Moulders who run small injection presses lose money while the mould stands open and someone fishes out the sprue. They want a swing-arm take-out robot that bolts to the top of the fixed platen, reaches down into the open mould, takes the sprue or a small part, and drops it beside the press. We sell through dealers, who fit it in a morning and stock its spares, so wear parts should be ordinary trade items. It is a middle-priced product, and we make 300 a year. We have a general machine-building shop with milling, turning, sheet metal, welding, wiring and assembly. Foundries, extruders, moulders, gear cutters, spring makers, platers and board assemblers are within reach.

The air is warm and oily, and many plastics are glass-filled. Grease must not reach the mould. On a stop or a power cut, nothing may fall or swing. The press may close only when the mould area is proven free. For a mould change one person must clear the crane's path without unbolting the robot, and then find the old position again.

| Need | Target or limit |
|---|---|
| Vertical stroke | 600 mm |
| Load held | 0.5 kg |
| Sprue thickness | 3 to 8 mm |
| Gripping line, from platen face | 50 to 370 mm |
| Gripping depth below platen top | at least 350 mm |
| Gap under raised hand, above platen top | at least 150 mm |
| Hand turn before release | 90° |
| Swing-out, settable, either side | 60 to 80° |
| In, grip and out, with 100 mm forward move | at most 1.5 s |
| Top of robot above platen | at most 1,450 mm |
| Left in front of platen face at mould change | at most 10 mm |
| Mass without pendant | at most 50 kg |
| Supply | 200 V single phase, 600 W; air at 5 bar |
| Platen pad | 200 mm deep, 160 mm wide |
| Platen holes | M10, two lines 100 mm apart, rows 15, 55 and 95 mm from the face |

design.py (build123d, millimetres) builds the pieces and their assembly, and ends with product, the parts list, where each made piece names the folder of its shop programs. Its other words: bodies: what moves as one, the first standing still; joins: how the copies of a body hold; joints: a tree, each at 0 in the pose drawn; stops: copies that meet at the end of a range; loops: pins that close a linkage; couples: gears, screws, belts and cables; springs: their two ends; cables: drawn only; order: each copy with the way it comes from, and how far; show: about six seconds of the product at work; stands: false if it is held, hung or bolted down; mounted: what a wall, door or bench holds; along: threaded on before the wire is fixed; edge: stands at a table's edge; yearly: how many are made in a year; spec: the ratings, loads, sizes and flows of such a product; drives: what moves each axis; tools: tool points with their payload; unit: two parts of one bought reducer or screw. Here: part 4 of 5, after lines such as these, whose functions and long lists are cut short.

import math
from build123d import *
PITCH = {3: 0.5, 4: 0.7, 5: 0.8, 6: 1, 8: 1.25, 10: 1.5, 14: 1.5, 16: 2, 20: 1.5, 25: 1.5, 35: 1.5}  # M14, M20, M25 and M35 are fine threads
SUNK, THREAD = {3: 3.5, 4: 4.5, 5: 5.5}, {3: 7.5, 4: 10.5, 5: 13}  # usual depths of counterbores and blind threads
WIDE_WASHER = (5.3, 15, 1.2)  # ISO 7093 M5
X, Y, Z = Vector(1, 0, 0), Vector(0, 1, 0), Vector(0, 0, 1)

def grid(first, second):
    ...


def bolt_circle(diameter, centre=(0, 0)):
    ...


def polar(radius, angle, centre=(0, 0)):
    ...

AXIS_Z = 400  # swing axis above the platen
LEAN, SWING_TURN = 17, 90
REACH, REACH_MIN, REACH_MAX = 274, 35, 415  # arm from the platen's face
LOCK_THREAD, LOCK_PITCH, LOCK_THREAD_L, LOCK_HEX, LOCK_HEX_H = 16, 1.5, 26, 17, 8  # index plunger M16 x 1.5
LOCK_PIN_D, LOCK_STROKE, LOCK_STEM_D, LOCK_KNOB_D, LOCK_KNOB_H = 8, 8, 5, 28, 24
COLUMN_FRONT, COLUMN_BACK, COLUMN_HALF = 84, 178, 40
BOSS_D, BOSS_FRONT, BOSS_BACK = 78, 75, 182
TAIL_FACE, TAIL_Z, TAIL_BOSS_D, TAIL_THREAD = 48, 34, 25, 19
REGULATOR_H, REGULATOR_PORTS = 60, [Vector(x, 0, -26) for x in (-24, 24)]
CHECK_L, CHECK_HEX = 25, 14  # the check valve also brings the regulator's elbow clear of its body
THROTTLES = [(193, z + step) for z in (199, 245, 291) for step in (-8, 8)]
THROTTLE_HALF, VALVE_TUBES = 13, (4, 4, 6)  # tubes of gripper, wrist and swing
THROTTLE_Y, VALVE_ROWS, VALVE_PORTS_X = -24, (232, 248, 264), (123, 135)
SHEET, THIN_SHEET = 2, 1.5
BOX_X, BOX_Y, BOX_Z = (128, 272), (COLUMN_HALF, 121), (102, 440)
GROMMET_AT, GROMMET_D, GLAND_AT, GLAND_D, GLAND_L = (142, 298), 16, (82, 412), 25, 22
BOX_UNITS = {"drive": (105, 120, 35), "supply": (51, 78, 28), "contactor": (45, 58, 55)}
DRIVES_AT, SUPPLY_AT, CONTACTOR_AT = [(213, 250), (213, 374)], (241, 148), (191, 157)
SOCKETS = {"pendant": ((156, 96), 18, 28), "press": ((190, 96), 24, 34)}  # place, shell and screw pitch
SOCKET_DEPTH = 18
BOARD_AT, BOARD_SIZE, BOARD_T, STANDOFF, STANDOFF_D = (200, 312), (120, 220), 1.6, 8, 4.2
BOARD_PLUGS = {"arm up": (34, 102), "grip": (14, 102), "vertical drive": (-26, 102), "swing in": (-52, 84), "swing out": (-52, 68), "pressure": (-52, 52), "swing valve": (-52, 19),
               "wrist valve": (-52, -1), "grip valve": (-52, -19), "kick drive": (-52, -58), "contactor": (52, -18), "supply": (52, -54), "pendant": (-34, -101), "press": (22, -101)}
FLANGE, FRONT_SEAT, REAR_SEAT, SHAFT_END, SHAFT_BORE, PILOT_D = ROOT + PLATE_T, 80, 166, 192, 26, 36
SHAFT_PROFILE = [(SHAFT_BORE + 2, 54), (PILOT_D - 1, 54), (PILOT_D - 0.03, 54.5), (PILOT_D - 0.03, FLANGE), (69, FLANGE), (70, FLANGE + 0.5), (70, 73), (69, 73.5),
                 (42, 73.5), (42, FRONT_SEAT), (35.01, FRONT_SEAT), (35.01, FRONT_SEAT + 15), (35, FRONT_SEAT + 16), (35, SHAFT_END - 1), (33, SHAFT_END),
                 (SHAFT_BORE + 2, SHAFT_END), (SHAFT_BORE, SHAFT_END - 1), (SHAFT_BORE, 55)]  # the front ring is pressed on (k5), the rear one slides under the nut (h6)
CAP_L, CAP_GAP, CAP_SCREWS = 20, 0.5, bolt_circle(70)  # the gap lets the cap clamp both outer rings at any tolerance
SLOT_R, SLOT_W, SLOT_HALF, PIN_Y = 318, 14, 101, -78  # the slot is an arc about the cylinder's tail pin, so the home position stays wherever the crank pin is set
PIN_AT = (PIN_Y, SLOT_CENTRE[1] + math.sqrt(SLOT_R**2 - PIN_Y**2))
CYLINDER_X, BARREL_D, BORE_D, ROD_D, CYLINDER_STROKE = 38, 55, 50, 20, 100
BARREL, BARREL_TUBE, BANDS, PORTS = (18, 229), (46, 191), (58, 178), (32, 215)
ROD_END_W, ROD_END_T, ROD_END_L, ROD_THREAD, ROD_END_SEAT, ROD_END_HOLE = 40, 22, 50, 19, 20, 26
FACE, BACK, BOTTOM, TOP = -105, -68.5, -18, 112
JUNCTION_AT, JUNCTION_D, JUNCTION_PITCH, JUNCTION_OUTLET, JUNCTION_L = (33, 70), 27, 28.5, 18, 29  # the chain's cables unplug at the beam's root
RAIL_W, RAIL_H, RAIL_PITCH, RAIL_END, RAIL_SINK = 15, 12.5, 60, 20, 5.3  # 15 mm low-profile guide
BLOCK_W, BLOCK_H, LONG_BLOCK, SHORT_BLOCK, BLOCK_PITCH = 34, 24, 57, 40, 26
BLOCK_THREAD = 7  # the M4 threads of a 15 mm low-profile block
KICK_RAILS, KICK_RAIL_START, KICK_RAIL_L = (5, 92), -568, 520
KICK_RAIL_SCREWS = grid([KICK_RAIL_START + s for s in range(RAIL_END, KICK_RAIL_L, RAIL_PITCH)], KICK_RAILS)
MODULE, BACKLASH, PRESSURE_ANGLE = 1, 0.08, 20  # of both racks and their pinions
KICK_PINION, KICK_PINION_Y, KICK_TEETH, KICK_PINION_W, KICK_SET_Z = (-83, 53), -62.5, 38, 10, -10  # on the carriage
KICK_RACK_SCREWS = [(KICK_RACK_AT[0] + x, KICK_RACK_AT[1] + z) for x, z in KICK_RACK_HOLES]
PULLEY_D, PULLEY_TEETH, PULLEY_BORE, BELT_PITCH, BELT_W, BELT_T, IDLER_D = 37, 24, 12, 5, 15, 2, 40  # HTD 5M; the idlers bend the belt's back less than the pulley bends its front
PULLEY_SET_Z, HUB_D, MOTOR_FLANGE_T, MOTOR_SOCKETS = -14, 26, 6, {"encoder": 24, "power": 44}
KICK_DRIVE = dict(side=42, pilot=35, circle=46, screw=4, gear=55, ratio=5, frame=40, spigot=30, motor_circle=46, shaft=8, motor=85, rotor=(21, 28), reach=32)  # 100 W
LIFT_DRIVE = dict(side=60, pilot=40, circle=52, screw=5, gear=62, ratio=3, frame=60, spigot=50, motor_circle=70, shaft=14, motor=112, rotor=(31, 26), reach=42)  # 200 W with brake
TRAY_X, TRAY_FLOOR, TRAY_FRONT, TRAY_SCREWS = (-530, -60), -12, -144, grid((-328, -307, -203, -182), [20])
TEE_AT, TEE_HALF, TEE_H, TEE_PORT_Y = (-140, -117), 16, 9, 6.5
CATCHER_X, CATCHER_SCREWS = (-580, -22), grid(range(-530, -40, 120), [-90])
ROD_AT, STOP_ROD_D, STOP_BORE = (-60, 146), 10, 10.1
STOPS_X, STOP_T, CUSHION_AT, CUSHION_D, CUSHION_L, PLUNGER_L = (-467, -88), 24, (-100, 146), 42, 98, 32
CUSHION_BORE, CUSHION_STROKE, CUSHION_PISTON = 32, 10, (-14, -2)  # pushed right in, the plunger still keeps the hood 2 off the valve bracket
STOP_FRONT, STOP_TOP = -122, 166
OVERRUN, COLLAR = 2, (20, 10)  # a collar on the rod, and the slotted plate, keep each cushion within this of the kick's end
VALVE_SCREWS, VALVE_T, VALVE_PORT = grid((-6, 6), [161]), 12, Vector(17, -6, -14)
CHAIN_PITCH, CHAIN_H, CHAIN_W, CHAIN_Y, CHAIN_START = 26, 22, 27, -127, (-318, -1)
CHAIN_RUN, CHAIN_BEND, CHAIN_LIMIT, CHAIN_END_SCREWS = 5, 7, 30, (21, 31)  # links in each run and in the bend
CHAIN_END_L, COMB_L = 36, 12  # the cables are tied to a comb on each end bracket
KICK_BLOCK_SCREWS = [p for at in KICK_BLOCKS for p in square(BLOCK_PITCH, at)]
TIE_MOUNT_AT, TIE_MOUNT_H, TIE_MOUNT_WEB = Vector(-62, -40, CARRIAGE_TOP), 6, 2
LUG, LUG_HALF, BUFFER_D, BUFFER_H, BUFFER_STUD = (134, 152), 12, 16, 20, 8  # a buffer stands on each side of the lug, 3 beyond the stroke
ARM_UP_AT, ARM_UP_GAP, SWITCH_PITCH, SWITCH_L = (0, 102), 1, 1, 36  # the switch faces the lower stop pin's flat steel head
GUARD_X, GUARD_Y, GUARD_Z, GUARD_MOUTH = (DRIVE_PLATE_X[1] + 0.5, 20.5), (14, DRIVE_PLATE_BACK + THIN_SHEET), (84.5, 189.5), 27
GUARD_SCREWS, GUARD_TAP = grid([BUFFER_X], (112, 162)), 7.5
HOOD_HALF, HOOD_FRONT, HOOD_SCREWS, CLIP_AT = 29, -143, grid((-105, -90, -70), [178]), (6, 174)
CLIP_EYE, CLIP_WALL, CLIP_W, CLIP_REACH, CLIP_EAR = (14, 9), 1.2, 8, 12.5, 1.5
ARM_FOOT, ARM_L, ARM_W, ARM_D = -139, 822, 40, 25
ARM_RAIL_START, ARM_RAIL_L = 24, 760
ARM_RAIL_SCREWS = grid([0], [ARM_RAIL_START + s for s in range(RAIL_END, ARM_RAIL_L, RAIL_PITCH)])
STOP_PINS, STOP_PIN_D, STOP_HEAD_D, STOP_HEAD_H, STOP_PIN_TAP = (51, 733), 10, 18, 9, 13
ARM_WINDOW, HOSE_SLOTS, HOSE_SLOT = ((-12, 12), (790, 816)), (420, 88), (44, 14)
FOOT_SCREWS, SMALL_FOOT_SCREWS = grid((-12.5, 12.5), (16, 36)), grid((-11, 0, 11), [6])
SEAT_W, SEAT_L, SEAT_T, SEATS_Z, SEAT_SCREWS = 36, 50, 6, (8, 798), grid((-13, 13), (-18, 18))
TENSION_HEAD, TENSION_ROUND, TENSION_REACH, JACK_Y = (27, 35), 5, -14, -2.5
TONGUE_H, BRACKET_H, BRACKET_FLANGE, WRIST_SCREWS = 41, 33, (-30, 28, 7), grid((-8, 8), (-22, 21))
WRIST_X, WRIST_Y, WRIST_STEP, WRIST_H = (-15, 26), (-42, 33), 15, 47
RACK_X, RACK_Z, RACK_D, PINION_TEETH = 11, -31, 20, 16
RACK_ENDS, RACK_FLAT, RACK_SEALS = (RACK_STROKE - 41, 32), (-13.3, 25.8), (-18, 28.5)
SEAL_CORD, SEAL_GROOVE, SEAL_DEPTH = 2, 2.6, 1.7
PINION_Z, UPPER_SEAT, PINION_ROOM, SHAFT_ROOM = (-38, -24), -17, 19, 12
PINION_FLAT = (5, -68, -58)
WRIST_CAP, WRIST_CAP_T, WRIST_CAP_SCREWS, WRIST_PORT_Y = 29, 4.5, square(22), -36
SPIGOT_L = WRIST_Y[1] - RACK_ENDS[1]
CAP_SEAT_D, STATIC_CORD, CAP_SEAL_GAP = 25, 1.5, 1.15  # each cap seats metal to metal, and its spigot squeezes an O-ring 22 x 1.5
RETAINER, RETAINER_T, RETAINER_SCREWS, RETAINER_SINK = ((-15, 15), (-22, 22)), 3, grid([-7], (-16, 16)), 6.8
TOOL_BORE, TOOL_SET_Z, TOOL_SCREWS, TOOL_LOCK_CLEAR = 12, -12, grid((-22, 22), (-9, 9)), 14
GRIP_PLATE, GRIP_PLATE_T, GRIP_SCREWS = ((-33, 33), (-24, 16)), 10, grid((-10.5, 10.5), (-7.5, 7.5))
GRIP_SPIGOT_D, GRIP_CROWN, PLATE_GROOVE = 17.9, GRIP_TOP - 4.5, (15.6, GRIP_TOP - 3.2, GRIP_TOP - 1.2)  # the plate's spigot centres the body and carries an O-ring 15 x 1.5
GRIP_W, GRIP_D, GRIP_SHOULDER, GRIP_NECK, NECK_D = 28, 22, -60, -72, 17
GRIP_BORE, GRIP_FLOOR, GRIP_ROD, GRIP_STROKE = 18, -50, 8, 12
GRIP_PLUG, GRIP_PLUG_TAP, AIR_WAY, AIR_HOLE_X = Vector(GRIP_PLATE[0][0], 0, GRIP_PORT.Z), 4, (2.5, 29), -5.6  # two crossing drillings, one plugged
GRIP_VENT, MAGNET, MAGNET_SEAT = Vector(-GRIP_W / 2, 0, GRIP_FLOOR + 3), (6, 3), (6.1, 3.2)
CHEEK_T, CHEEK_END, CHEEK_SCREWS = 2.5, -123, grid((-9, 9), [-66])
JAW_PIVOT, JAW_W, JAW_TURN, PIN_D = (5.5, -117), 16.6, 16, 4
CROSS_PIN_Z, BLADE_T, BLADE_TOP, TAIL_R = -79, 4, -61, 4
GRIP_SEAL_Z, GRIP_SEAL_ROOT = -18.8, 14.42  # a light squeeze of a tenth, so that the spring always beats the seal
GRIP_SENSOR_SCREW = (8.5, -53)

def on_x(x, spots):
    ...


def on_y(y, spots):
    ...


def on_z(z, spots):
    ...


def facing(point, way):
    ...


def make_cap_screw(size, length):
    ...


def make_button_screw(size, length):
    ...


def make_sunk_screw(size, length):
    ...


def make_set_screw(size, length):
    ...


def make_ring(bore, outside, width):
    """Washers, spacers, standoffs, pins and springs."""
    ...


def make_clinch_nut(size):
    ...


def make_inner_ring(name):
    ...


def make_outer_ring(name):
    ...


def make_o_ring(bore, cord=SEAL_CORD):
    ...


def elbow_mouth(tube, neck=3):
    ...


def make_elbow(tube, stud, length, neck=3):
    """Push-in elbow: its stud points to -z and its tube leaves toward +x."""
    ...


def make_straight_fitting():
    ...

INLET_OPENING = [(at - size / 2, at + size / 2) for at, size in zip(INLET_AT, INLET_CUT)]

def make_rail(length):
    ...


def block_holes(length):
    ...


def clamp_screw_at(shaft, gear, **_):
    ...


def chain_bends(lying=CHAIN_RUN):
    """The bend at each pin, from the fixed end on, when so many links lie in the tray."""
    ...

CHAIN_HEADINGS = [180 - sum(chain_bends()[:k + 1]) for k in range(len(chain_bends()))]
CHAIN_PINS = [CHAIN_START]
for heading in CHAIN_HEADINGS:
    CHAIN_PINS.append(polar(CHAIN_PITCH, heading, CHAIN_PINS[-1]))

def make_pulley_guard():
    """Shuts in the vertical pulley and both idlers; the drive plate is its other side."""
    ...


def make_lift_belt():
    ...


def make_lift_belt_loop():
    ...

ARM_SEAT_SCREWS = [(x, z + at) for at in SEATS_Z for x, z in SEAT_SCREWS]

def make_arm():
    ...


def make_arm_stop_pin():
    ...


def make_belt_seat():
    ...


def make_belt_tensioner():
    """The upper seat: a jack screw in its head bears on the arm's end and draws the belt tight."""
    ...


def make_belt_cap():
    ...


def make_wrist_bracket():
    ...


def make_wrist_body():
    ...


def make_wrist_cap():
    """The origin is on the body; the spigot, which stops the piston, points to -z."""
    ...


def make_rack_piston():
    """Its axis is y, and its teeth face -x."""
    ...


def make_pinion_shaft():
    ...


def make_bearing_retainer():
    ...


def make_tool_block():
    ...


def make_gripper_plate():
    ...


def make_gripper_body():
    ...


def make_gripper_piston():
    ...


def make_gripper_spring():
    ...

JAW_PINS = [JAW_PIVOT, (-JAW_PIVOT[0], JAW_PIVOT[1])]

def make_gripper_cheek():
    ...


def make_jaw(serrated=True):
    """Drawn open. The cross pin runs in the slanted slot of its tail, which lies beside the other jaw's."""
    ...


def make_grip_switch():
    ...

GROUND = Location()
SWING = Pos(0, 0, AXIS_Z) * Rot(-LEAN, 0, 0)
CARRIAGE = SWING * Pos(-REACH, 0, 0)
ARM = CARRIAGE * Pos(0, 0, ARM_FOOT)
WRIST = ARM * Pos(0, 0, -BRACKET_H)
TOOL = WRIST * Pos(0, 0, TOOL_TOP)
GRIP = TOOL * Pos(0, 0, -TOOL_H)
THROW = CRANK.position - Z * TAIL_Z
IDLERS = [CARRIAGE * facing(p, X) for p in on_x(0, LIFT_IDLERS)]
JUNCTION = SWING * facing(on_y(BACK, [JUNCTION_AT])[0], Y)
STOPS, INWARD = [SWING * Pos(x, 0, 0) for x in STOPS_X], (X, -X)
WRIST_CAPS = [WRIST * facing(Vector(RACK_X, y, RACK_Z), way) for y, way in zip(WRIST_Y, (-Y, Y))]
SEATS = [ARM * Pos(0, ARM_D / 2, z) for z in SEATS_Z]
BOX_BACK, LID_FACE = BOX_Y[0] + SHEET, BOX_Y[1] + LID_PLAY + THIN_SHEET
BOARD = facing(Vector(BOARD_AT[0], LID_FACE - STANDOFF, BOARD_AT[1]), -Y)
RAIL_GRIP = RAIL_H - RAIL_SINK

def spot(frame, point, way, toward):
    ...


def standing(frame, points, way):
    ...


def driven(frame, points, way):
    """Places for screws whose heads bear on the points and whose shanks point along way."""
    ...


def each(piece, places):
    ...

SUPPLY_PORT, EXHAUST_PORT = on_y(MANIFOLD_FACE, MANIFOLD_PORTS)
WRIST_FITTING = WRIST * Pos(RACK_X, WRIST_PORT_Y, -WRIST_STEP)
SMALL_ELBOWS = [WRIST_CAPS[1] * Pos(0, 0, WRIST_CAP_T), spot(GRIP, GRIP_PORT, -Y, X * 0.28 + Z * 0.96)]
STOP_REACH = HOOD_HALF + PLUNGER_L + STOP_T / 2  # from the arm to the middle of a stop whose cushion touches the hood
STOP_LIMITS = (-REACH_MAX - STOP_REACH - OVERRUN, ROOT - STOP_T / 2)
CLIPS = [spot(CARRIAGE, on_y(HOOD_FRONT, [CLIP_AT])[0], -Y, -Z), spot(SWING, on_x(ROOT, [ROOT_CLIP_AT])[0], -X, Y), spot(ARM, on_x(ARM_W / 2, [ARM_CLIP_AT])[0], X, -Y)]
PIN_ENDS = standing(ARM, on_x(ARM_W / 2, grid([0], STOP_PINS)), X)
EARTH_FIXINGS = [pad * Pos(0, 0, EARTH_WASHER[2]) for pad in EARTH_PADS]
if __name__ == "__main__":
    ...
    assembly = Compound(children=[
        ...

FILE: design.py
        CARRIAGE * facing(on_y(HOOD_FRONT + SHEET, [CLIP_AT])[0], Y) * make_clinch_nut(3),  # Clip nut-1
        CARRIAGE * make_pulley_guard(),  # Pulley guard-1
        *each(make_button_screw(4, 8), driven(CARRIAGE, on_y(GUARD_Y[1], GUARD_SCREWS), -Y)),  # Guard screw
        CARRIAGE * make_lift_belt_loop(),  # Vertical belt loop-1
        # arm
        ARM * make_arm(),  # Arm-1
        spot(ARM, Vector(0, -ARM_D / 2, ARM_RAIL_START), -Y, Z) * make_rail(ARM_RAIL_L),  # Vertical rail-1
        *each(make_cap_screw(4, 12), driven(ARM, on_y(-ARM_D / 2 - RAIL_GRIP, ARM_RAIL_SCREWS), Y)),  # Vertical rail screw
        *each(make_arm_stop_pin(), standing(ARM, on_x(-ARM_W / 2, grid([0], STOP_PINS)), -X)),  # Arm stop pin
        *each(make_ring(*WIDE_WASHER), PIN_ENDS),  # Stop pin washer
        *each(make_button_screw(5, 12), [p * Pos(0, 0, WIDE_WASHER[2]) for p in PIN_ENDS]),  # Stop pin screw
        SEATS[0] * make_belt_seat(),  # Belt seat-1
        SEATS[1] * make_belt_tensioner(),  # Belt tensioner-1
        SEATS[1] * Pos(0, JACK_Y, ARM_L - SEATS_Z[1] + 12) * make_set_screw(4, 12),  # Jack screw-1
        ARM * make_lift_belt(),  # Vertical belt-1
        *each(make_belt_cap(), SEATS),  # Belt cap
        *each(make_cap_screw(4, 16), driven(ARM, on_y(ARM_D / 2 + SEAT_T + SHEET, ARM_SEAT_SCREWS), -Y)),  # Belt cap screw
        ARM * make_wrist_bracket(),  # Wrist bracket-1
        *each(make_button_screw(5, 12), driven(ARM, on_y(-ARM_D / 2, FOOT_SCREWS), Y)),  # Foot screw
        *each(make_button_screw(3, 10), driven(ARM, on_y(-ARM_D / 2, SMALL_FOOT_SCREWS), Y)),  # Small foot screw
        # wrist
        WRIST * make_wrist_body(),  # Wrist body-1
        *each(make_cap_screw(4, 16), driven(WRIST, on_z(BRACKET_FLANGE[2], WRIST_SCREWS), -Z)),  # Wrist screw
        WRIST * Pos(RACK_X, 0, RACK_Z) * make_rack_piston(),  # Rack piston-1
        *each(make_o_ring(16.5), standing(WRIST, [Vector(RACK_X, y, RACK_Z) for y in RACK_SEALS], Y)),  # Rack seal
        *each(make_o_ring(CAP_SEAT_D - 2 * STATIC_CORD, STATIC_CORD), [cap * Pos(0, 0, -SPIGOT_L - CAP_SEAL_GAP / 2) for cap in WRIST_CAPS]),  # Cap seal
        *each(make_wrist_cap(), WRIST_CAPS),  # Wrist cap
        *each(make_button_screw(3, 10), [p for cap in WRIST_CAPS for p in driven(cap, on_z(WRIST_CAP_T, WRIST_CAP_SCREWS), -Z)]),  # Wrist cap screw
        WRIST_CAPS[0] * Pos(0, 0, WRIST_CAP_T) * make_set_screw(5, 5),  # Port plug-1
        WRIST_FITTING * make_straight_fitting(),  # Straight fitting-1
        *each(make_elbow(4, 5, 4), SMALL_ELBOWS),  # Small elbow
        WRIST * make_pinion_shaft(),  # Pinion shaft-1
        WRIST * Pos(0, 0, UPPER_SEAT) * make_inner_ring("688"),  # Upper wrist bearing inner-1
        WRIST * Pos(0, 0, UPPER_SEAT) * make_outer_ring("688"),  # Upper wrist bearing outer-1
        WRIST * Pos(0, 0, -WRIST_H) * make_inner_ring("6801"),  # Lower wrist bearing inner-1
        WRIST * Pos(0, 0, -WRIST_H) * make_outer_ring("6801"),  # Lower wrist bearing outer-1
        WRIST * Pos(0, 0, -WRIST_H) * make_bearing_retainer(),  # Bearing retainer-1
        *each(make_sunk_screw(3, 8), driven(WRIST, on_z(-WRIST_H - RETAINER_T + 0.04, RETAINER_SCREWS), Z)),  # Retainer screw
        TOOL * make_tool_block(),  # Tool block-1
        TOOL * facing(Vector(0, -PINION_FLAT[0] - 12, TOOL_SET_Z), -Y) * make_set_screw(5, 12),  # Tool block screw-1
        TOOL * facing(Vector(-TOOL_BORE / 2 - 30, 0, TOOL_SET_Z), -X) * make_cap_screw(5, 30),  # Tool lock screw-1
        # gripper
        GRIP * make_gripper_plate(),  # Gripper plate-1
        GRIP * facing(GRIP_PLUG, -X) * make_set_screw(3, 3),  # Passage plug-1
        *each(make_cap_screw(4, 16), driven(GRIP, on_z(-GRIP_PLATE_T, TOOL_SCREWS), Z)),  # Gripper plate screw
        GRIP * Pos(0, 0, sum(PLATE_GROOVE[1:]) / 2) * make_o_ring(GRIP_BORE - 2 * STATIC_CORD, STATIC_CORD),  # Plate seal-1
        GRIP * make_gripper_body(),  # Gripper body-1
        *each(make_cap_screw(3, 12), driven(GRIP, on_z(-SUNK[3], GRIP_SCREWS), -Z)),  # Gripper body screw
        GRIP * make_gripper_piston(),  # Gripper piston-1
        GRIP * Pos(0, 0, GRIP_SEAL_Z) * make_o_ring(GRIP_BORE - 2 * SEAL_CORD),  # Gripper seal-1
        GRIP * Pos(0, 0, GRIP_CROWN - MAGNET_SEAT[1]) * make_ring(0, *MAGNET),  # Piston magnet-1
        GRIP * Pos(0, 0, GRIP_FLOOR) * make_gripper_spring(),  # Gripper spring-1
        GRIP * facing(Vector(0, -8, CROSS_PIN_Z), Y) * make_ring(0, PIN_D, 16),  # Cross pin-1
        *each(make_jaw(), [GRIP, GRIP * Rot(0, 0, 180)]),  # Jaw
        *each(make_gripper_cheek(), [GRIP, GRIP * Rot(0, 0, 180)]),  # Gripper cheek
        *each(make_button_screw(3, 8), [p for way in (Y, -Y) for p in driven(GRIP, on_y(-way.Y * GRIP_D / 2, CHEEK_SCREWS), way)]),  # Cheek screw
        *each(make_ring(0, PIN_D, GRIP_D), standing(GRIP, on_y(-GRIP_D / 2, JAW_PINS), Y)),  # Jaw pin
        GRIP * make_grip_switch(),  # Grip switch-1
        GRIP * facing(on_y(GRIP_D / 2 + 5, [GRIP_SENSOR_SCREW])[0], Y) * make_button_screw(3, 10),  # Grip switch screw-1
    ])


# ---------------------------------------------------------------- The product
def point(frame, at=Vector()):
    return [round(v, 3) for v in (frame * Pos(at)).position]


def direction(frame, way):
    return [round(v, 6) for v in (frame * Pos(way)).position - frame.position]


def thread(male, size, start, way, length, pitch=None):
    return {"male": male, "d": size, "pitch": pitch or PITCH[size], "from": list(start), "to": list(start + way * length)}


def tapped(points, way, size, length, pitch=None):
    return [thread(False, size, p, way, length, pitch) for p in points]


def made(name, material, finish, **more):
    return {name: {"folder": name.lower().replace(" ", "_"), "material": material, "finish": finish, **more}}


def bought(name, sold_as, material, finish, grams, *threads):
    return {name: {"bought": sold_as, "material": material, "finish": finish, "grams": grams, **({"threads": list(threads)} if threads else {})}}


def standard(sold_as, *names, **more):
    plated = {"finish": "zinc steel"} if sold_as.startswith(("ISO4762", "ISO7380")) else {}
    locked = lambda name: sold_as.startswith(("ISO4762", "ISO7380", "ISO10642", "ISO4026")) and name not in DRY_SCREWS
    return {name: {"bought": sold_as + ", thread lock" * locked(name), **plated, **more} for name in names}


def bearing(name, size):
    if size == "6007":
        return bought(f"{name} inner", "sealed ball bearing 6007-2RS, 35 x 62 x 14", HARD, "steel", 60) | bought(f"{name} outer", "sealed ball bearing 6007-2RS, 35 x 62 x 14", HARD, "steel", 95)
    return standard(f"BEARING {size}", f"{name} inner", f"{name} outer")


def gear_motor(axis, drive, servo, grams):
    gearbox = f"planetary gearbox {drive['ratio']}:1, {drive['side']} mm frame"
    holes = tapped(on_z(0, bolt_circle(drive["circle"])), -Z, drive["screw"], 12) + tapped(on_z(-drive["gear"], bolt_circle(drive["motor_circle"])), Z, drive["screw"], 13)
    hub = thread(False, 3, clamp_screw_at(**drive) - Y * 4.1, -Y, 9)
    return (bought(f"{axis} gearbox", gearbox, ALLOY, "aluminium", grams[0], *holes) | bought(f"{axis} gearbox output", gearbox, C45, "steel", grams[1]) | bought(f"{axis} gearbox input", gearbox, C45, "steel", grams[2], hub)
            | bought(f"{axis} motor", servo, ALLOY, BLACK, grams[3]) | bought(f"{axis} motor rotor", servo, C45, "steel", grams[4]))


def guide(axis, length, block_length, grams):
    name = f"linear guide, 15 mm profile rail {length} long with sealed ball blocks"
    return bought(f"{axis} rail", name, HARD, "steel", round(1.25 * length)) | bought(f"{axis} block", name, HARD, "steel", grams, *tapped(on_z(BLOCK_H, block_holes(block_length)), -Z, 4, BLOCK_THREAD))


DRY_SCREWS = ("Stop clamp screw", "Marker screw", "Lid screw", "Board screw", "Earth screw")  # all others go in with thread lock, which also seals the two plugs
ALLOY, PROFILE, MILD, C45, HARD, SHEET_STEEL = "aluminium 6061-T6", "aluminium 6063-T6", "mild steel S235", "steel C45", "bearing steel 100Cr6", "steel DC01"
WHITE, BLACK, ANODISED, BLACKENED, BLACK_PLASTIC, CHAIN_GREY = "white paint", "black paint", "black anodised", "blackened steel", "black plastic", "#34373a plastic"
SWING_CYLINDER = f"air cylinder, bore {BORE_D} mm, stroke {CYLINDER_STROKE} mm, 5 bar, air cushions, magnet piston"
INDEX_PLUNGER = f"spring index plunger M{LOCK_THREAD} x {LOCK_PITCH}, hardened pin {LOCK_PIN_D} mm, stroke {LOCK_STROKE} mm, pull knob with rest position, thread lock"
BAND_SWITCH = "reed switch 24 V on a band clip for a 50 mm cylinder"
REGULATOR = "filter-regulator 1/8 inch with gauge and bowl, 10 bar"
VALVES = "valve manifold with two 5/3 closed-centre and one detented 3/2 double solenoid valves 24 V 0.5 W, and two supply take-offs"
CUSHION = f"air cushion shock absorber, bore {CUSHION_BORE}, stroke {CUSHION_STROKE}, M20 x 1.5"
CHAIN, LIFT_BELT = "cable chain 22 x 27, pitch 26, with end brackets", "open toothed belt HTD 5M, 15 mm wide, glass cord"

PIECES = (
    made("Base plate", MILD, BLACKENED) | made("Pivot plug", C45, BLACKENED) | made("Column", "cast iron", WHITE) | made("Head cover", MILD, BLACK)
    | made("Filter bracket", SHEET_STEEL, "zinc steel") | made("Fitting plate", SHEET_STEEL, WHITE) | made("Control box", SHEET_STEEL, WHITE) | made("Box lid", SHEET_STEEL, WHITE)
    | made("Control board", "FR4", "green") | made("Swing shaft", C45, "steel") | made("Bearing spacer", MILD, "steel") | made("Inner spacer", MILD, "steel") | made("Bearing cap", ALLOY, WHITE)
    | made("Slotted plate", MILD, BLACK) | made("Crank pin", "alloy steel 42CrMo4", BLACKENED) | made("Rod end", MILD, BLACKENED)
    | made("Beam", PROFILE, WHITE) | made("End plate", ALLOY, BLACK) | made("Chain tray", SHEET_STEEL, WHITE) | made("Grease catcher", "aluminium 5052-H32", "aluminium")
    | made("Marker", "acetal (POM)", "#c0202a plastic") | made("Stop rod", C45, BLACKENED) | made("Stop block", ALLOY, ANODISED)
    | made("Front valve bracket", SHEET_STEEL, WHITE) | made("Rear valve bracket", SHEET_STEEL, WHITE)
    | made("Idler", ALLOY, "aluminium") | made("Long spacer", MILD, "zinc steel") | made("Switch plate", MILD, "zinc steel") | made("Arm stop pin", "alloy steel 42CrMo4", "zinc steel")
    | made("Carriage plate", ALLOY, "aluminium") | made("Pointer", SHEET_STEEL, BLACK) | made("Drive plate", ALLOY, "aluminium")
    | made("Striker", ALLOY, "aluminium") | made("Hood", SHEET_STEEL, BLACK) | made("Pulley guard", SHEET_STEEL, BLACK) | made("Arm", PROFILE, "aluminium") | made("Belt seat", ALLOY, ANODISED)
    | made("Belt tensioner", ALLOY, ANODISED) | made("Belt cap", SHEET_STEEL, BLACK) | made("Wrist bracket", ALLOY, ANODISED) | made("Wrist body", ALLOY, "aluminium")
    | made("Rack piston", "stainless steel 303", "stainless steel") | made("Wrist cap", ALLOY, ANODISED)
    | made("Pinion shaft", "alloy steel 42CrMo4", "steel") | made("Bearing retainer", MILD, "zinc steel") | made("Tool block", ALLOY, "aluminium")
    | made("Gripper plate", ALLOY, ANODISED) | made("Gripper body", ALLOY, "aluminium")
    | made("Gripper piston", "stainless steel 303", "stainless steel") | made("Gripper spring", "spring steel", "steel") | made("Jaw", "alloy steel 42CrMo4", "nickel")
    | made("Gripper cheek", MILD, "nickel")
    | bought("Ratchet lever", "ratchet clamping lever M16 x 50", C45, BLACK_PLASTIC, 480, thread(True, 16, Vector(), -Z, 50))
    | bought("Pivot lock", INDEX_PLUNGER, C45, BLACKENED, 45, thread(True, LOCK_THREAD, Vector(), -Z, LOCK_THREAD_L, LOCK_PITCH)) | bought("Pivot lock pin", INDEX_PLUNGER, C45, BLACKENED, 22)
    | bought("Air regulator", REGULATOR, "zinc", "#e4e2dc paint", 230, thread(False, 10, REGULATOR_PORTS[0], X, 8, 1), thread(False, 10, REGULATOR_PORTS[1], -X, 8, 1),
             thread(True, 28, Vector(), Z, 9, 1.5), thread(False, 34, Z * -REGULATOR_H, Z, 8, 1.5))
    | bought("Regulator nut", "panel nut M28 x 1.5", "acetal (POM)", "grey plastic", 3, thread(False, 28, Vector(), Z, 5, 1.5))
    | bought("Filter bowl", REGULATOR, "PC", "clear", 40, thread(True, 34, Vector(), Z, 7, 1.5))
    | bought("Air inlet", "elbow quick plug 1/8 inch", "brass C360", "brass", 45, thread(True, 10, Vector(), -X, 7, 1))
    | bought("Valve manifold", VALVES, ALLOY, "aluminium", 160, *tapped([SUPPLY_PORT, EXHAUST_PORT], Y, 10, 8, 1))
    | bought("Solenoid valve", VALVES, "PBT-GF30", "#d4d6d8 plastic", 95) | bought("Grip valve", VALVES, "PBT-GF30", "#d4d6d8 plastic", 95)
    | bought("Silencer", "exhaust silencer 1/8 inch", "PP", BLACK_PLASTIC, 10, thread(True, 10, Vector(), -Z, 7, 1))
    | bought("Pressure switch", "air pressure switch 24 V, 1 to 6 bar, 4 mm push-in port", "zinc", "#6f7c78 paint", 60)
    | bought("Speed controller", "inline speed controller for 6 mm tube, panel mount", "PBT-GF30", "#55595c plastic", 18, thread(True, 8, Vector(), Z, 7, 0.75))
    | bought("Small speed controller", "inline speed controller for 4 mm tube, panel mount", "PBT-GF30", "#55595c plastic", 17, thread(True, 8, Vector(), Z, 7, 0.75))
    | bought("Manifold elbow", "push-in elbow 8 mm, 1/8 inch", "PBT-GF30", BLACK_PLASTIC, 14, thread(True, 10, Vector(), -Z, 7, 1))
    | bought("Check valve", "check valve 1/8 inch, male inlet, female outlet", "brass C360", "nickel", 30, thread(True, 10, Vector(), -Z, 7, 1), thread(False, 10, Z * CHECK_L, -Z, 8, 1))
    | bought("Regulator elbow", "push-in elbow 8 mm, 1/8 inch", "PBT-GF30", BLACK_PLASTIC, 14, thread(True, 10, Vector(), -Z, 7, 1))
    | bought("Cylinder elbow", "push-in elbow 6 mm, 1/8 inch", "PBT-GF30", BLACK_PLASTIC, 11, thread(True, 10, Vector(), -Z, 7, 1))
    | bought("Straight fitting", "straight push-in fitting 4 mm, M5", "brass C360", "nickel", 3, thread(True, 5, Vector(), -Z, 4))
    | bought("Tube tee", "push-in tee 6-6-4 mm with mounting hole", "PBT-GF30", BLACK_PLASTIC, 7)
    | bought("Small elbow", "push-in elbow 4 mm, M5", "PBT-GF30", BLACK_PLASTIC, 4, thread(True, 5, Vector(), -Z, 4))
    | bought("Servo drive", "servo drive 200 V 200 W with braking resistor, brake output and safe torque off", ALLOY, "dark grey plastic", 600)
    | bought("Power supply", "power supply 200 V to 24 V 36 W", "galvanised steel DX51D", "zinc steel", 170)
    | bought("Contactor", "contactor 250 V 9 A, coil 24 V", "PA6-GF30 V0", "grey plastic", 200)
    | bought("Mains inlet", "mains inlet IEC 60320 C14 250 V 6 A with filter, fuse and switch", "PA6-GF30 V0", BLACK_PLASTIC, 110)
    | bought("Panel socket", "keyed flange socket, 12 poles, 24 V", "zinc", "nickel", 30) | bought("Press socket", "keyed flange socket, 24 poles, 24 V", "zinc", "nickel", 45)

    | bought("Junction socket", "keyed flange socket M25, 28 poles, 250 V, angled outlet", "zinc", "nickel", 60, thread(True, GLAND_D, Z * 13, -Z, 8))
    | bought("Junction plug", "keyed cable plug M25, 28 poles, 250 V, with a five-hole cable clamp", "zinc", BLACK, 55, thread(False, GLAND_D, Z * 5, Z, 8))
    | bought("Window guard", "edge guard strip for a 4 mm wall", "rubber NBR", "black rubber", 2) | bought("Hood guard", "edge guard strip for a 2 mm sheet", "rubber NBR", "black rubber", 1)
    | bought("Earth washer", "toothed washer DIN 6798 A4.3", "spring steel", "zinc steel", 0.2) | bought("Tie mount", "screw-on cable tie mount", "PA6", BLACK_PLASTIC, 0.6)
    | bought("Cable gland", "cable gland M25 x 1.5 with a seven-hole insert", "PA6", BLACK_PLASTIC, 20, thread(True, GLAND_D, Vector(), -Z, 6))
    | bought("Gland nut", "lock nut M25 x 1.5", "brass C360", "nickel", 7, thread(False, GLAND_D, Vector(), Z, 3.5)) | bought("Grommet", "grommet for a 16 mm hole", "rubber NBR", "black rubber", 2)
    | bought("Shaft grommet", "split cable grommet with strain relief for a 26 mm bore", "rubber NBR", "black rubber", 6)
    | bought("Stop collar", "set collar DIN 705 A10", MILD, BLACKENED, 17, *tapped([Y * COLLAR[0] / 2], -Y, 5, (COLLAR[0] - STOP_ROD_D) / 2))
    | bought("Cross pin", "hardened dowel pin ISO 8734, 4 m6 x 16", HARD, "steel", 1.6) | bought("Jaw pin", "hardened dowel pin ISO 8734, 4 m6 x 22", HARD, "steel", 2.2)
    | bought("Lock nut", "bearing lock nut KM7, M35 x 1.5, self-locking", C45, "steel", 53, thread(False, 35, Vector(), Z, 8))
    | bought("Crank end washer", "washer ISO 7093 M5", MILD, "zinc steel", 1.5) | bought("Stop pin washer", "washer ISO 7093 M5", MILD, "zinc steel", 1.5) | bought("Crank washer", "heavy washer DIN 7349 M10", C45, "zinc steel", 13)
    | bought("Swing cylinder barrel", SWING_CYLINDER, ALLOY, "aluminium", 850, *tapped([Vector(0, -BARREL_D / 2 - 0.5, s) for s in PORTS], Y, 10, 9, 1))
    | bought("Swing cylinder rod", SWING_CYLINDER, C45, "chrome", 620, thread(True, 14, Z * (ROD_THREAD - ROD_END_L), -Z, ROD_THREAD + 12))
    | {"Switch band": {"bought": BAND_SWITCH, "material": "stainless steel 304", "finish": "stainless steel", "grams": 8, "flexible": True}} | bought("Cylinder switch", BAND_SWITCH, "PBT-GF30", BLACK_PLASTIC, 12)
    | bought("Tail pin", "shoulder screw ISO 7379 12 x 20, M10, thread lock", "alloy steel 42CrMo4", "steel", 45, thread(True, 10, Z * -20, -Z, 16))
    | guide("Kick", KICK_RAIL_L, LONG_BLOCK, 150) | guide("Vertical", ARM_RAIL_L, SHORT_BLOCK, 90)
    | gear_motor("Kick", KICK_DRIVE, "AC servo motor 200 V 100 W, 0.32 N m, 3000 rpm, multi-turn absolute encoder", (230, 110, 50, 360, 110))
    | gear_motor("Vertical", LIFT_DRIVE, "AC servo motor 200 V 200 W, 0.64 N m, 3000 rpm, multi-turn absolute encoder, 24 V brake 1.3 N m", (560, 210, 130, 1020, 280))
    | bought("Pulley", "timing pulley HTD 5M, 24 teeth, keyed bore 12", ALLOY, "aluminium", 55, *tapped([Vector(13, 0, PULLEY_SET_Z)], -X, 4, 5.2))
    | bought("Kick pinion", f"spur gear, module {MODULE}, {KICK_TEETH} teeth, keyed bore 12, hardened teeth", C45, BLACKENED, 105, *tapped([Vector(HUB_D / 2, 0, KICK_SET_Z)], -X, 4, 5.2))
    | bought("Kick rack", f"gear rack, module {MODULE}, 12 x 12 x 500, with mounting holes", C45, BLACKENED, 505)
    | bought("Vertical belt", LIFT_BELT, "rubber CR", "black rubber", 50) | bought("Vertical belt loop", LIFT_BELT, "rubber CR", "black rubber", 9)
    | bought("Arm-up switch", "inductive proximity switch M8 x 1, 24 V, 2 mm range", "stainless steel 303", "stainless steel", 15, thread(True, 8, Vector(), Z, 30, SWITCH_PITCH))
    | bought("Grip switch", "magnetic proximity switch 24 V", "PBT-GF30", BLACK_PLASTIC, 6)
    | bought("Air cushion", CUSHION, ALLOY, BLACK, 240, thread(True, 20, Vector(), Z, STOP_T)) | bought("Cushion plunger", CUSHION, C45, "chrome", 90)
    | bought("Cushion valve", "needle valve with push-in tee, 6 mm", ALLOY, "aluminium", 30)
    | bought("Chain link", CHAIN, "PA6-GF30", CHAIN_GREY, 6)
    | bought("Chain fixed end", CHAIN, "PA6-GF30", CHAIN_GREY, 10, *tapped(on_z(-CHAIN_H / 2, grid(CHAIN_END_SCREWS, [0])), Z, 3, 4.5))
    | bought("Chain moving end", CHAIN, "PA6-GF30", CHAIN_GREY, 10, *tapped(on_z(-CHAIN_H / 2, grid(CHAIN_END_SCREWS, [0])), Z, 3, 4.5))
    | bought("Cable clip", "cable clip for a 14 x 9 bundle", "PA6", BLACK_PLASTIC, 1) | bought("Buffer", "urethane buffer 16 x 20, 90 Shore A, with steel cap and M5 stud", "TPU", BLACK_PLASTIC, 10, thread(True, 5, Vector(), -Z, BUFFER_STUD))
    | bearing("Swing bearing", "6007") | bearing("Crank bearing", "6200") | bearing("Idler bearing", "608") | bearing("Upper wrist bearing", "688") | bearing("Lower wrist bearing", "6801")
    | standard("ISO4762 M3x10", "Hub screw", "Switch plate screw") | standard("ISO4762 M3x12", "Gripper body screw") | standard("ISO4762 M3x14", "Tee screw") | standard("ISO4762 M3x20", "Pressure switch screw", "Cushion valve screw")
    | standard("ISO4762 M4x10", "Vertical block screw") | standard("ISO4762 M4x18", "Kick block screw")
    | standard("ISO4762 M4x12", "Vertical rail screw") | standard("ISO4762 M4x20", "Manifold screw", "Kick gearbox screw", "Kick rack screw") | standard("ISO4762 M4x30", "Bearing cap screw")
    | standard("ISO4762 M4x16", "Kick rail screw", "Kick motor screw", "Belt cap screw", "Wrist screw", "Gripper plate screw")
    | standard("ISO4762 M5x16", "Vertical motor screw") | standard("ISO4762 M5x30", "Tool lock screw") | standard("ISO4762 M5x45", "Striker screw")
    | standard("ISO4762 M5x20", "Stop rod screw", "Stop clamp screw", "Drive plate screw", "Vertical gearbox screw", "Middle screw")
    | standard("ISO4762 M6x25", "Root screw", "End plate screw") | standard("ISO4762 M8x20", "Flange screw") | standard("ISO4762 M8x40", "Idler axle")
    | standard("ISO7380 M3x6", "Board screw", "Lower chain screw", "Upper chain screw", "Clip screw") | standard("ISO7380 M3x8", "Socket screw", "Pointer screw", "Cheek screw", "Junction screw", "Tie mount screw")
    | standard("ISO7380 M3x10", "Small foot screw", "Wrist cap screw", "Grip switch screw")
    | standard("ISO7380 M4x8", "Head cover screw", "Fitting plate screw", "Tray screw", "Catcher screw", "Hood screw", "Guard screw", "Earth screw")
    | standard("ISO7380 M4x6", "Unit screw", "Lid screw") | standard("CLINCH M4", "Unit nut", "Lid nut") | standard("CLINCH M3", "Socket nut", "Tee nut", "Clip nut")
    | standard("ISO7380 M5x8", "Box screw") | standard("ISO7380 M5x10", "Filter bracket screw", "Crank screw") | standard("ISO7380 M5x12", "Foot screw", finish=BLACKENED) | standard("ISO7380 M5x12", "Stop pin screw")
    | standard("ISO10642 M3x8", "Retainer screw") | standard("ISO4026 M3x6", "Marker screw") | standard("ISO4026 M4x5", "Key screw") | standard("ISO4026 M4x12", "Jack screw")
    | standard("ISO4026 M3x3", "Passage plug") | standard("ISO4026 M5x5", "Port plug") | standard("ISO4026 M5x8", "Collar screw") | standard("ISO4026 M5x12", "Tool block screw")
    | standard("STUD M4x12", "Earth stud") | standard("ISO10511 M4", "Earth nut") | standard("ISO4032 M10", "Crank nut") | standard("ISO4035 M14x1.5", "Rod nut") | standard("ISO4035 M8x0.75", "Panel nut") | standard("ISO4035 M8x1", "Switch nut")
    | standard("ISO7089 M16", "Lever washer") | standard("STANDOFF M3x8", "Standoff") | standard("MAGNET 6x3", "Piston magnet")
    | standard("ISO2338 5x12", "Plug dowel") | standard("ISO2338 8x18", "Pivot stop pin") | standard("ISO2338 6x16", "Flange dowel") | standard("ISO2338 5x16", "Beam dowel", "Drive plate dowel")
    | standard("ORING 16.5x2", "Rack seal") | standard("ORING 14x2", "Gripper seal") | standard("ORING 22x1.5", "Cap seal") | standard("ORING 15x1.5", "Plate seal")
)

LINKS = range(1, len(CHAIN_HEADINGS) + 1)
COPIES = {
    **dict.fromkeys(("Head cover screw", "Filter bracket screw", "Manifold screw", "Pressure switch screw", "Fitting plate screw", "Servo drive", "Solenoid valve", "Swing bearing outer", "Swing bearing inner",
                     "Crank bearing inner", "Crank bearing outer", "Switch band", "Cylinder switch", "End plate screw", "Kick rail", "Beam dowel", "Marker", "Marker screw", "Stop rod screw",
                     "Stop block", "Stop clamp screw", "Air cushion", "Cushion plunger", "Cushion valve", "Long spacer", "Idler axle", "Lower chain screw", "Upper chain screw", "Pointer screw",
                     "Vertical block", "Striker screw", "Buffer", "Belt cap", "Rack seal", "Cap seal", "Wrist cap", "Retainer screw", "Gripper cheek", "Jaw pin", "Cylinder elbow", "Speed controller",
                     "Earth screw", "Guard screw", "Drive plate dowel", "Switch plate screw", "Switch nut", "Arm stop pin", "Stop pin washer", "Stop pin screw"), 2),
    **dict.fromkeys(("Drive plate screw", "Small foot screw", "Cable clip", "Clip screw", "Earth stud", "Earth nut"), 3),
    **dict.fromkeys(("Box screw", "Lid screw", "Bearing cap screw", "Flange screw", "Root screw", "Cushion valve screw", "Kick gearbox screw", "Kick motor screw", "Vertical gearbox screw", "Vertical motor screw",
                     "Vertical block screw", "Wrist screw", "Gripper plate screw", "Gripper body screw", "Cheek screw", "Small speed controller", "Lid nut", "Kick block", "Junction screw", "Foot screw",
                     "Idler bearing inner"), 4),
    **dict.fromkeys(("Panel nut", "Socket screw", "Socket nut"), 6),
    **dict.fromkeys(("Unit screw", "Unit nut", "Belt cap screw", "Wrist cap screw", "Standoff", "Board screw"), 8),
    "Hood screw": 5, "Tray screw": len(TRAY_SCREWS) + 1, "Kick rail screw": len(KICK_RAIL_SCREWS), "Kick block screw": len(KICK_BLOCK_SCREWS), "Kick rack screw": len(KICK_RACK_SCREWS),
    "Vertical rail screw": len(ARM_RAIL_SCREWS), "Catcher screw": len(CATCHER_SCREWS), "Chain link": len(LINKS),
}


def copies(names):
    """From "Pin, Plate-2, Screw-1..3": every pin, the second plate and the first three screws."""
    found = []
    for name in names.split(", "):
        piece, _, numbers = (name, "", f"1..{COPIES.get(name, 1)}") if name in PIECES else name.rpartition("-")
        first, _, last = numbers.partition("..")
        found += [f"{piece}-{k}" for k in range(int(first), int(last or first) + 1)]
    return found


def put(names, frame=None, way=None, travel=60, **how):
    step = {"put": [names] if names.startswith("@") else copies(names), **how}
    return step | {"from": direction(frame, way), "travel": travel} if way else step


def one_by_one(frame, way, travel, *names):
    return [put(name, frame, way, travel) for name in names]


def group(name, *steps):
    return {"group": name, "steps": list(steps)}


def joint(name, kind, on, moves, frame, at, axis, limits=None, **more):
    return {"name": name, "type": kind, "on": on, "moves": moves, "at": point(frame, at), "axis": direction(frame, axis), **({"range": list(limits)} if limits else {}), **more}


def idler_group(k):
    first, second = (f"Idler bearing outer-{n}, Idler bearing inner-{n}" for n in (2 * k - 1, 2 * k))
    return group(f"idler {k}", put(f"Idler-{k}"), *one_by_one(IDLERS[k - 1], Z, 30, first, second))


def drive_steps(axis, frame, k, wheel):
    return [put(f"{axis} gearbox, {axis} gearbox output, {axis} gearbox input", frame, -Z, 60), put(f"{axis} gearbox screw", frame, Z, 30), put(f"{axis} motor, {axis} motor rotor", frame, -Z, 40),
            put(f"{axis} motor screw", frame, -Z, 110), put(f"Hub screw-{k}", frame, Y, 40), put(wheel, frame, Z, 40), put(f"Key screw-{k}", frame, X, 10)]


def rail_steps(axis, frame, way, along, stations, blocks, length):
    """The screws that the blocks cover go in last, with the blocks pushed along the rail."""
    covered = [any(abs(s - b) < length / 2 + 4 for b in blocks) for s in stations]
    free, hidden = (", ".join(f"{axis} rail screw-{k}" for k, c in enumerate(covered, 1) if c == kind) for kind in (False, True))
    return [put(f"{axis} rail, {axis} block", frame, way, 40), put(free, frame, way, 30), put(hidden, frame, way, 30, aside=dict.fromkeys(copies(f"{axis} block"), direction(frame, along * 2 * RAIL_PITCH)))]


def stop_group(k, bracket):
    return group(f"stop {k}", put(f"Stop block-{k}"), put(f"Air cushion-{k}, Cushion plunger-{k}", SWING, -INWARD[k - 1], 70), put(f"Stop clamp screw-{k}", SWING, Z, 30),
                 *one_by_one(SWING, -Y, 30, bracket, f"Cushion valve-{k}", f"Cushion valve screw-{2 * k - 1}..{2 * k}"))


def kick_to(runs):
    """The kick, and the chain as it rolls, when so many more links have left the tray; the links that stay in the bend follow freely."""
    bends = zip(LINKS, chain_bends(CHAIN_RUN - runs), chain_bends())
    return {"pivot": 0, "kick": 2 * CHAIN_PITCH * runs, **{f"chain {k}": round(new - old, 3) for k, new, old in bends if not CHAIN_RUN + 2 < k < CHAIN_RUN + CHAIN_BEND}}


def swing_to(angle):
    """The beam's angle from upright, with the crank pin where it is set."""
    return {"swing": angle - LEAN, "swing setting": 0}


def slot_angle(y):
    """How far the crank pin is moved along its slot, from where it is set."""
    return math.degrees(math.asin(y / SLOT_R) - math.asin(PIN_Y / SLOT_R))


def crank_angle(length):
    """The crank's angle from the line to the tail pin, for a length of the cylinder."""
    crank, centres = math.hypot(*PIN_AT), AXIS_Z - TAIL_Z
    return math.degrees(math.acos((crank**2 + centres**2 - length**2) / (2 * crank * centres)))


SWING_AS_SET = math.floor(crank_angle(SLOT_R + CYLINDER_STROKE) - crank_angle(SLOT_R))
KICK_RANGE = (REACH - REACH_MAX, REACH - REACH_MIN)
STOP_RANGES = ((STOP_LIMITS[0] - STOPS_X[0], -REACH - STOP_REACH - STOPS_X[0]), (STOP_REACH - REACH - STOPS_X[1], STOP_LIMITS[1] - STOPS_X[1]))
PULLEY_RATIO, PINION_RATIO = 360 / (PULLEY_TEETH * BELT_PITCH), 360 / (math.pi * MODULE * KICK_TEETH)
EXTENDED = THROW.length - SLOT_R


def on(body, frame, *points):
    return [(body, (frame * Pos(p)).position) for p in points]


def fixed(*points):
    return on("column", GROUND, *points)


def on_beam(*points):
    return on("beam", SWING, *points)


def on_carriage(*points):
    return on("carriage", CARRIAGE, *points)


def on_wrist(*points):
    return on("arm", WRIST, *points)


def leaving(body, frame, mouth, way):
    return on(body, frame, Vector(mouth), Vector(mouth) + way * 4)


def entering(*terminal):
    return leaving(*terminal)[::-1]


def headings(route):
    """The way at each point is that of the circle through it and its neighbours."""
    chords = [b - a for (_, a), (_, b) in zip(route, route[1:])]
    return [(a * (b.length / a.length) + b * (a.length / b.length)).normalized() for a, b in zip([chords[0], *chords], [*chords, chords[-1]])]


def strands(route, seats, side):
    """Runs that lie side by side along a route; a seat is a place in the bundle's section."""
    runs = [[] for _ in seats]
    for (body, at), way in zip(route, headings(route)):
        side = (side - way * side.dot(way)).normalized()
        for run, (a, b) in zip(runs, seats):
            run.append((body, at + side * a + way.cross(side) * b))
    return runs


def cable(d, route, finish="black rubber"):
    return {"d": d, "finish": finish, "through": [[body, [round(v, 2) for v in at], [round(v, 4) for v in way]] for (body, at), way in zip(route, headings(route))]}


def plug(name):
    return "column", BOARD, (*BOARD_PLUGS[name], BOARD_T + 7), Z


def from_board(name):
    """Out of a plug on the control board, toward the back of the box."""
    return leaving(*plug(name))


def strip(kind, at, step, side=1):
    """A terminal on the side of a unit's strip."""
    wide, _, deep = BOX_UNITS[kind]
    return "column", GROUND, (at[0] - wide / 2 + 10 + 6 * side, BOX_BACK + deep - 2.8, at[1] + step), X * side


def motor_socket(body, frame, drive, name):
    return entering(body, frame, (0, -drive["frame"] / 2 - 9, MOTOR_SOCKETS[name] + 7 - drive["motor"]), -Y)


def elbow(body, frame, tube, neck=3):
    return body, frame, elbow_mouth(tube, neck), X


def throttle(k, side):
    x, z = THROTTLES[k]
    return "column", GROUND, (x + THROTTLE_HALF * side, THROTTLE_Y, z), X * side


def through_clip(body, clip, way):
    return on(body, clip, *[(CLIP_REACH, y * way, CLIP_WALL + CLIP_EYE[1] / 2) for y in (CLIP_W / 2 + 1, -CLIP_W / 2 - 1)])


def tie(route, radius):
    """A cable tie round a bundle, at the middle one of three points of its route."""
    (body, at), way = route[1], headings(route)[1]
    ring = Plane(at, x_dir=way.cross(Y), z_dir=way).location
    return cable(2, on(body, ring, *[(*polar(radius, angle), angle / 180) for angle in range(0, 361, 60)], (radius + 2, radius, 2)))


def comb_tie(body, frame):
    """Holds the chain's cables down on the comb of an end bracket."""
    x, low = CHAIN_END_L + COMB_L / 3, 1.2 - CHAIN_H / 2
    return cable(2, on(body, frame, (x, 0, low), (x, 6.5, low + 0.5), (x, 8.3, -3), (x, 5, 6), (x + 1, -5, 6), (x + 2, -8.3, -3), (x + 2, -6.5, low + 0.5), (x + 2, 0, low)))


# Tied bundles: the hose loop from the beam to the arm, and the tubes and cables behind the column
ROOT_LOOP = [(46, -3, 140), (57, 0, 216), (80, 0, 305), (111, 0, 408), (109, 0, 521)]
LOOP_TOP = [(54 + REACH, 0, 599), (REACH - 67, 0, 630), (REACH - 190, 0, 564)]
ARM_LOOP = [(40, -2, 603), (30, -6, 530)]
HAND_RUN = [(30, 3, 96), (30, 5, 62), (34, 5, 32), (44, -10, 9), (53, -28, 1)]
HAND_LOOP = [(55, -43, -10), (34, -48.6, -23), (-4, -49, -36), (-22, -42, -46)]
TUBE_LOOP = [(232, -20, 228), (279, -20, 240), (316, -20, 280), (318, -16, 325), (278, -8, 373), (228, -2, 390)]
HARNESS_LOOP = [(335, 83, 420), (395, 76, 430), (420, 42, 433), (380, 7, 430), (307, 0, 423), (240, 0, 410)]
HOOD_LOOP = [(56, -140, 101), (76, -146, 109), (84, -151, 128), (64, -155, 150), (38, -154, 151)]
ACROSS = Vector(direction(SWING, Y))
SHAFT_IN, SHAFT_OUT = BOSS_BACK + CAP_GAP + CAP_L, SHAFT_PROFILE[0][1]
# kick motor, kick encoder, vertical motor, vertical encoder, arm-up switch, earth, grip switch
HARNESS_ROUTE = fixed((BOX_X[1] - 12, *GLAND_AT), (BOX_X[1] + 4, *GLAND_AT), (BOX_X[1] + GLAND_L, *GLAND_AT), *HARNESS_LOOP, (SHAFT_IN, 0, AXIS_Z + 3.8), (SHAFT_END - 10, 0, AXIS_Z + 3.5)) + on_beam((FLANGE + 6, 0, 3.5), (SHAFT_OUT, 0, 3.5))
HARNESS_SEATS = [(-3.1, -2.6), (-2.7, 3), (3.1, -2.6), (2.7, 3), (0, 6.2), (-6.6, 1.6), (6.6, 1.6)]
HARNESS = strands(HARNESS_ROUTE, HARNESS_SEATS, Y)
TO_JUNCTION = strands(HARNESS_ROUTE + on_beam((39, -2, 10), (33, -3, 28), (33, -6, 48), (33, -19, 66)) + entering("beam", JUNCTION, (0, 0, JUNCTION_L), Z), HARNESS_SEATS[:5], Y)
# wrist out, wrist back, gripper, cushions
TUBES = strands(fixed(*TUBE_LOOP, (SHAFT_IN, 0, AXIS_Z - 7.3), (SHAFT_END - 10, 0, AXIS_Z - 7.3)) + on_beam((FLANGE + 6, 0, -7.3), (SHAFT_OUT, 0, -7.3)), [(-2.1, -1.8), (2.1, -1.8), (4.2, 1), (-4.1, 0.6)], Y)
# wrist out, wrist back, gripper, grip switch
HOSE_ROUTE = (on_beam((40, 6, -4), (33, 14, 11), (40, 11, 33), (46.2, -1, 57)) + through_clip("beam", CLIPS[1], 1) + on_beam(*ROOT_LOOP) + on_carriage(*LOOP_TOP) + on("arm", ARM, *ARM_LOOP)
              + through_clip("arm", CLIPS[2], -1) + on("arm", ARM, (25.5, -2, 446), (18.5, 0.5, HOSE_SLOTS[0]), (6, 0.5, HOSE_SLOTS[0] - 45), (4, 0.5, 240), (6, 0.5, HOSE_SLOTS[1] + 38), (18.5, 0.5, HOSE_SLOTS[1])))
FLAT, FANNED = (strands(HOSE_ROUTE, seats, ACROSS) for seats in ([(-4.1, -1.2), (0, -1.2), (4.1, -1.2), (2, 2.4)], [(-1.2, -4.1), (-1.2, 0), (-1.2, 4.1), (2.4, 2)]))
HOSE = [flat[:7] + fanned[7:15] + flat[15:-3] + fanned[-3:] for flat, fanned in zip(FLAT, FANNED)]  # flat under the clips
HAND = strands(on_wrist(*HAND_RUN), [(-2, -2), (2, 2), (-2, 2), (1.8, -1.8)], ACROSS)
TO_HAND = [on_wrist(*[Vector(p) + Z * rise for p in HAND_LOOP]) for rise in (-1.2, 2.6)]  # flat on the wrist's cap
# from the junction on, in the harness's order; the signal cables go through the hood's clip, the motor cables under it
CHAIN_SEATS = [(3.1, 2.8), (4.2, -2.8), (-3.1, 2.8), (-4.2, -2.8), (0, -2.8)]
CHAIN_ROUTE = (on_beam((JUNCTION_AT[0] - JUNCTION_D / 2, BACK - JUNCTION_OUTLET, JUNCTION_AT[1]), (5, -88, 69), (-30, -92.8, 60), (-95, -92.8, 32), (-150, -90, 20), (-214, -89, 19), (-245, -103, 18),
                       (CHAIN_START[0] + CHAIN_END_L + COMB_L, CHAIN_Y + 1, CHAIN_START[1] + 0.5), (CHAIN_START[0] + CHAIN_END_L - 8, CHAIN_Y, CHAIN_START[1]))
               + [p for k, a, b in zip(LINKS, CHAIN_PINS, CHAIN_PINS[1:]) for p in on(f"link {k}", SWING, ((a[0] + b[0]) / 2, CHAIN_Y, (a[1] + b[1]) / 2))]
               + on_carriage(*[(CHAIN_PINS[-1][0] + REACH + x, CHAIN_Y, CHAIN_PINS[-1][1] - 0.5) for x in (CHAIN_END_L - 8, CHAIN_END_L + COMB_L)], *HOOD_LOOP))
CHAIN_RUNS = strands(CHAIN_ROUTE, CHAIN_SEATS, ACROSS)
SIGNALS = strands(through_clip("carriage", CLIPS[0], 1) + on_carriage((-10.5, -142, 160), (-14, -128, 155), (-10, -112, 147)), [(0, -4.2), (0, 4.2), (0, 0)], ACROSS)
POWER = strands(on_carriage((16, -157, 145), (-2, -154, 143), (-11, -141, 142.5), (-11, -126, 139.5), (-8, -110, 135.5)), [(0, -3.1), (0, 3.1)], ACROSS)
ON_CARRIAGE = on_carriage((-9, -93, 133), (-17, -77, 127), (-31, -61.5, 125), (-47, -49.5, 126), TIE_MOUNT_AT + Z * (TIE_MOUNT_H + 6.2), (-81, -30, 124.5))
TO_MOTORS = [run + hood + rest for run, hood, rest in zip(CHAIN_RUNS, (POWER[0], SIGNALS[0], POWER[1], SIGNALS[1], SIGNALS[2]), strands(ON_CARRIAGE, [(a, -b) for a, b in CHAIN_SEATS], -X))]
# swing-in and swing-out switches, pressure switch, three valves
COLUMN_LEADS = strands(fixed((GROMMET_AT[0] - 2, 22, GROMMET_AT[1]), (GROMMET_AT[0], COLUMN_HALF, GROMMET_AT[1]), (GROMMET_AT[0], 56, GROMMET_AT[1])), [polar(3.2, a) for a in range(30, 390, 60)], X)
GREY, RED, PALE, EARTH = "#c9ccd0 plastic", "#b0344c plastic", "#a9bbe6 plastic", "#7ab62c plastic"


def to_board(name, k):
    z = BOARD_AT[1] + BOARD_PLUGS[name][1]
    return COLUMN_LEADS[k] + fixed((146, 82, (z + GROMMET_AT[1]) / 2)) + entering(*plug(name))


def valve_tube(k, x, z, *between):
    return leaving("column", GROUND, (x, -COLUMN_HALF, z), Y) + fixed(*between, (164, THROTTLE_Y + 1, THROTTLES[k][1])) + entering(*throttle(k, -1))


def cushion_port(k, side):
    return ("front stop", "rear stop")[k], STOPS[k], (VALVE_PORT.X * side, STOP_FRONT - SHEET + VALVE_PORT.Y, VALVE_SCREWS[0][1] + VALVE_PORT.Z), X * side


def cushion_link(k, side):
    return leaving(*cushion_port(k, side)) + on(*cushion_port(k, side)[:2], *[(x * side, y, z) for x, y, z in ((29, -130, 140), (20, -130, 132), (-6, -129, 133), (-28, -118, 135))])


def tee_port(end, side):
    return "beam", SWING, (TEE_AT[0] + TEE_HALF * end, TEE_AT[1] + TEE_PORT_Y * side, TRAY_FLOOR + TEE_H / 2), X * end


def earth_lug(k, way, body="column"):
    """A ring lug between the toothed washer and its nut or screw."""
    return body, EARTH_FIXINGS[k], way * 3.8 + Z * 1.6, (way + Z * 0.3).normalized()


def inlet_side(y, z):
    return leaving("column", GROUND, (INLET_OPENING[0][0] + 0.2, y, z), -X)


def to_socket(name, between):
    """From an angled plug at the board's lower edge."""
    return leaving("column", BOARD, (BOARD_PLUGS[name][0], -BOARD_SIZE[1] / 2, BOARD_T + 4), -Y) + fixed(between) + entering("column", GROUND, (*SOCKETS[name][0], BOX_Z[0] + SOCKET_DEPTH), Z)


TRAY_RUN = (TEE_AT[1] + 6.7, TRAY_FLOOR + 3.5)
SWITCH_LEADS = [[(62, -66, 140), (90, -55, 170)], [(52, -64, 146), (80, -56, 150)]]
CABLES = [
    # in the box
    cable(5, inlet_side(95, 160) + entering(*strip("contactor", CONTACTOR_AT, 6))),
    cable(4, leaving("column", GROUND, (250, INLET_OPENING[1][0] + 0.2, 158), -Y) + fixed((244, 69.5, 158)) + entering(*strip("supply", SUPPLY_AT, 10))),
    cable(3, inlet_side(86, 112) + fixed((207, 80, 110)) + entering(*earth_lug(0, Y)), EARTH),
    cable(3, leaving(*earth_lug(1, X)) + fixed((200, 74, 119), (207, 92, 130), (208, 110, 134)) + entering(*earth_lug(2, Y)), EARTH),
    cable(3, leaving(*earth_lug(1, -X)) + fixed((160, 58, 116), (152, 51, 132)) + entering(*earth_lug(3, Y)), EARTH),
    cable(5, leaving(*strip("contactor", CONTACTOR_AT, 10, -1)) + fixed((152, 90, 178), (147, 78, 198)) + entering(*strip("drive", DRIVES_AT[0], -38, -1))),
    cable(5, leaving(*strip("drive", DRIVES_AT[0], 20)) + fixed((198, 82, 280), (203, 84, 310), (197, 79, 332)) + entering(*strip("drive", DRIVES_AT[1], -34))),
    cable(4, leaving(*strip("supply", SUPPLY_AT, 21)) + fixed((250, 73, 180), (254, 82, 216), (253, 89, 246)) + entering(*plug("supply"))),
    cable(3, from_board("contactor") + fixed((247, 86, 278), (234, 83, 215), (210, 94, 176), (200, 95, 157)) + entering(*strip("contactor", CONTACTOR_AT, -4))),
    cable(4, from_board("kick drive") + fixed((149, 82, 251)) + entering(*strip("drive", DRIVES_AT[0], -2, -1))),
    cable(4, from_board("vertical drive") + fixed((169, 91, 411), (154, 84, 402), (149, 77, 386)) + entering(*strip("drive", DRIVES_AT[1], 3, -1))),
    cable(5, to_socket("pendant", (161, 103, 160))),
    cable(7, to_socket("press", (205, 103, 165))),
    # through the swing shaft
    cable(6, leaving(*strip("drive", DRIVES_AT[0], 40)) + fixed((212, 78, 302), (224, 84, 350), (230, 89, 392)) + TO_JUNCTION[0]),
    cable(5, leaving(*strip("drive", DRIVES_AT[0], 31)) + fixed((220, 78, 297), (232, 84, 350), (237, 90, 393)) + TO_JUNCTION[1]),
    cable(6, leaving(*strip("drive", DRIVES_AT[1], 40)) + fixed((220, 86, 414)) + TO_JUNCTION[2]),
    cable(5, leaving(*strip("drive", DRIVES_AT[1], 31)) + fixed((220, 88, 406)) + TO_JUNCTION[3]),
    cable(3, from_board("arm up") + fixed((239, 91, 416)) + TO_JUNCTION[4]),
    cable(3, leaving(*earth_lug(1, Y)) + fixed((186, 82, 120), (200, 106, 140), (208, 102, 182), (214, 80, 230), (240, 78, 330), (244, 77, 396)) + HARNESS[5] + on_beam((42, 11, 8), (37, 24, 17), (41, 35, 31))
          + entering(*earth_lug(4, X, "beam"))),  # the beam's earth, in a black sleeve like the rest of the harness
    cable(3, from_board("grip") + fixed((223, 93, 416)) + HARNESS[6] + HOSE[3] + HAND[3] + TO_HAND[1]
          + on("hand", GRIP, (-20, -40, 10), (-19, -38, -8), (-8, -29, -15), (18, -27, -15), (38, -24, -14), (44, -8, -17), (36, 12, -19), (18, 24, -21), (4, 22, -22), (0, GRIP_D / 2 + 5, -22))),
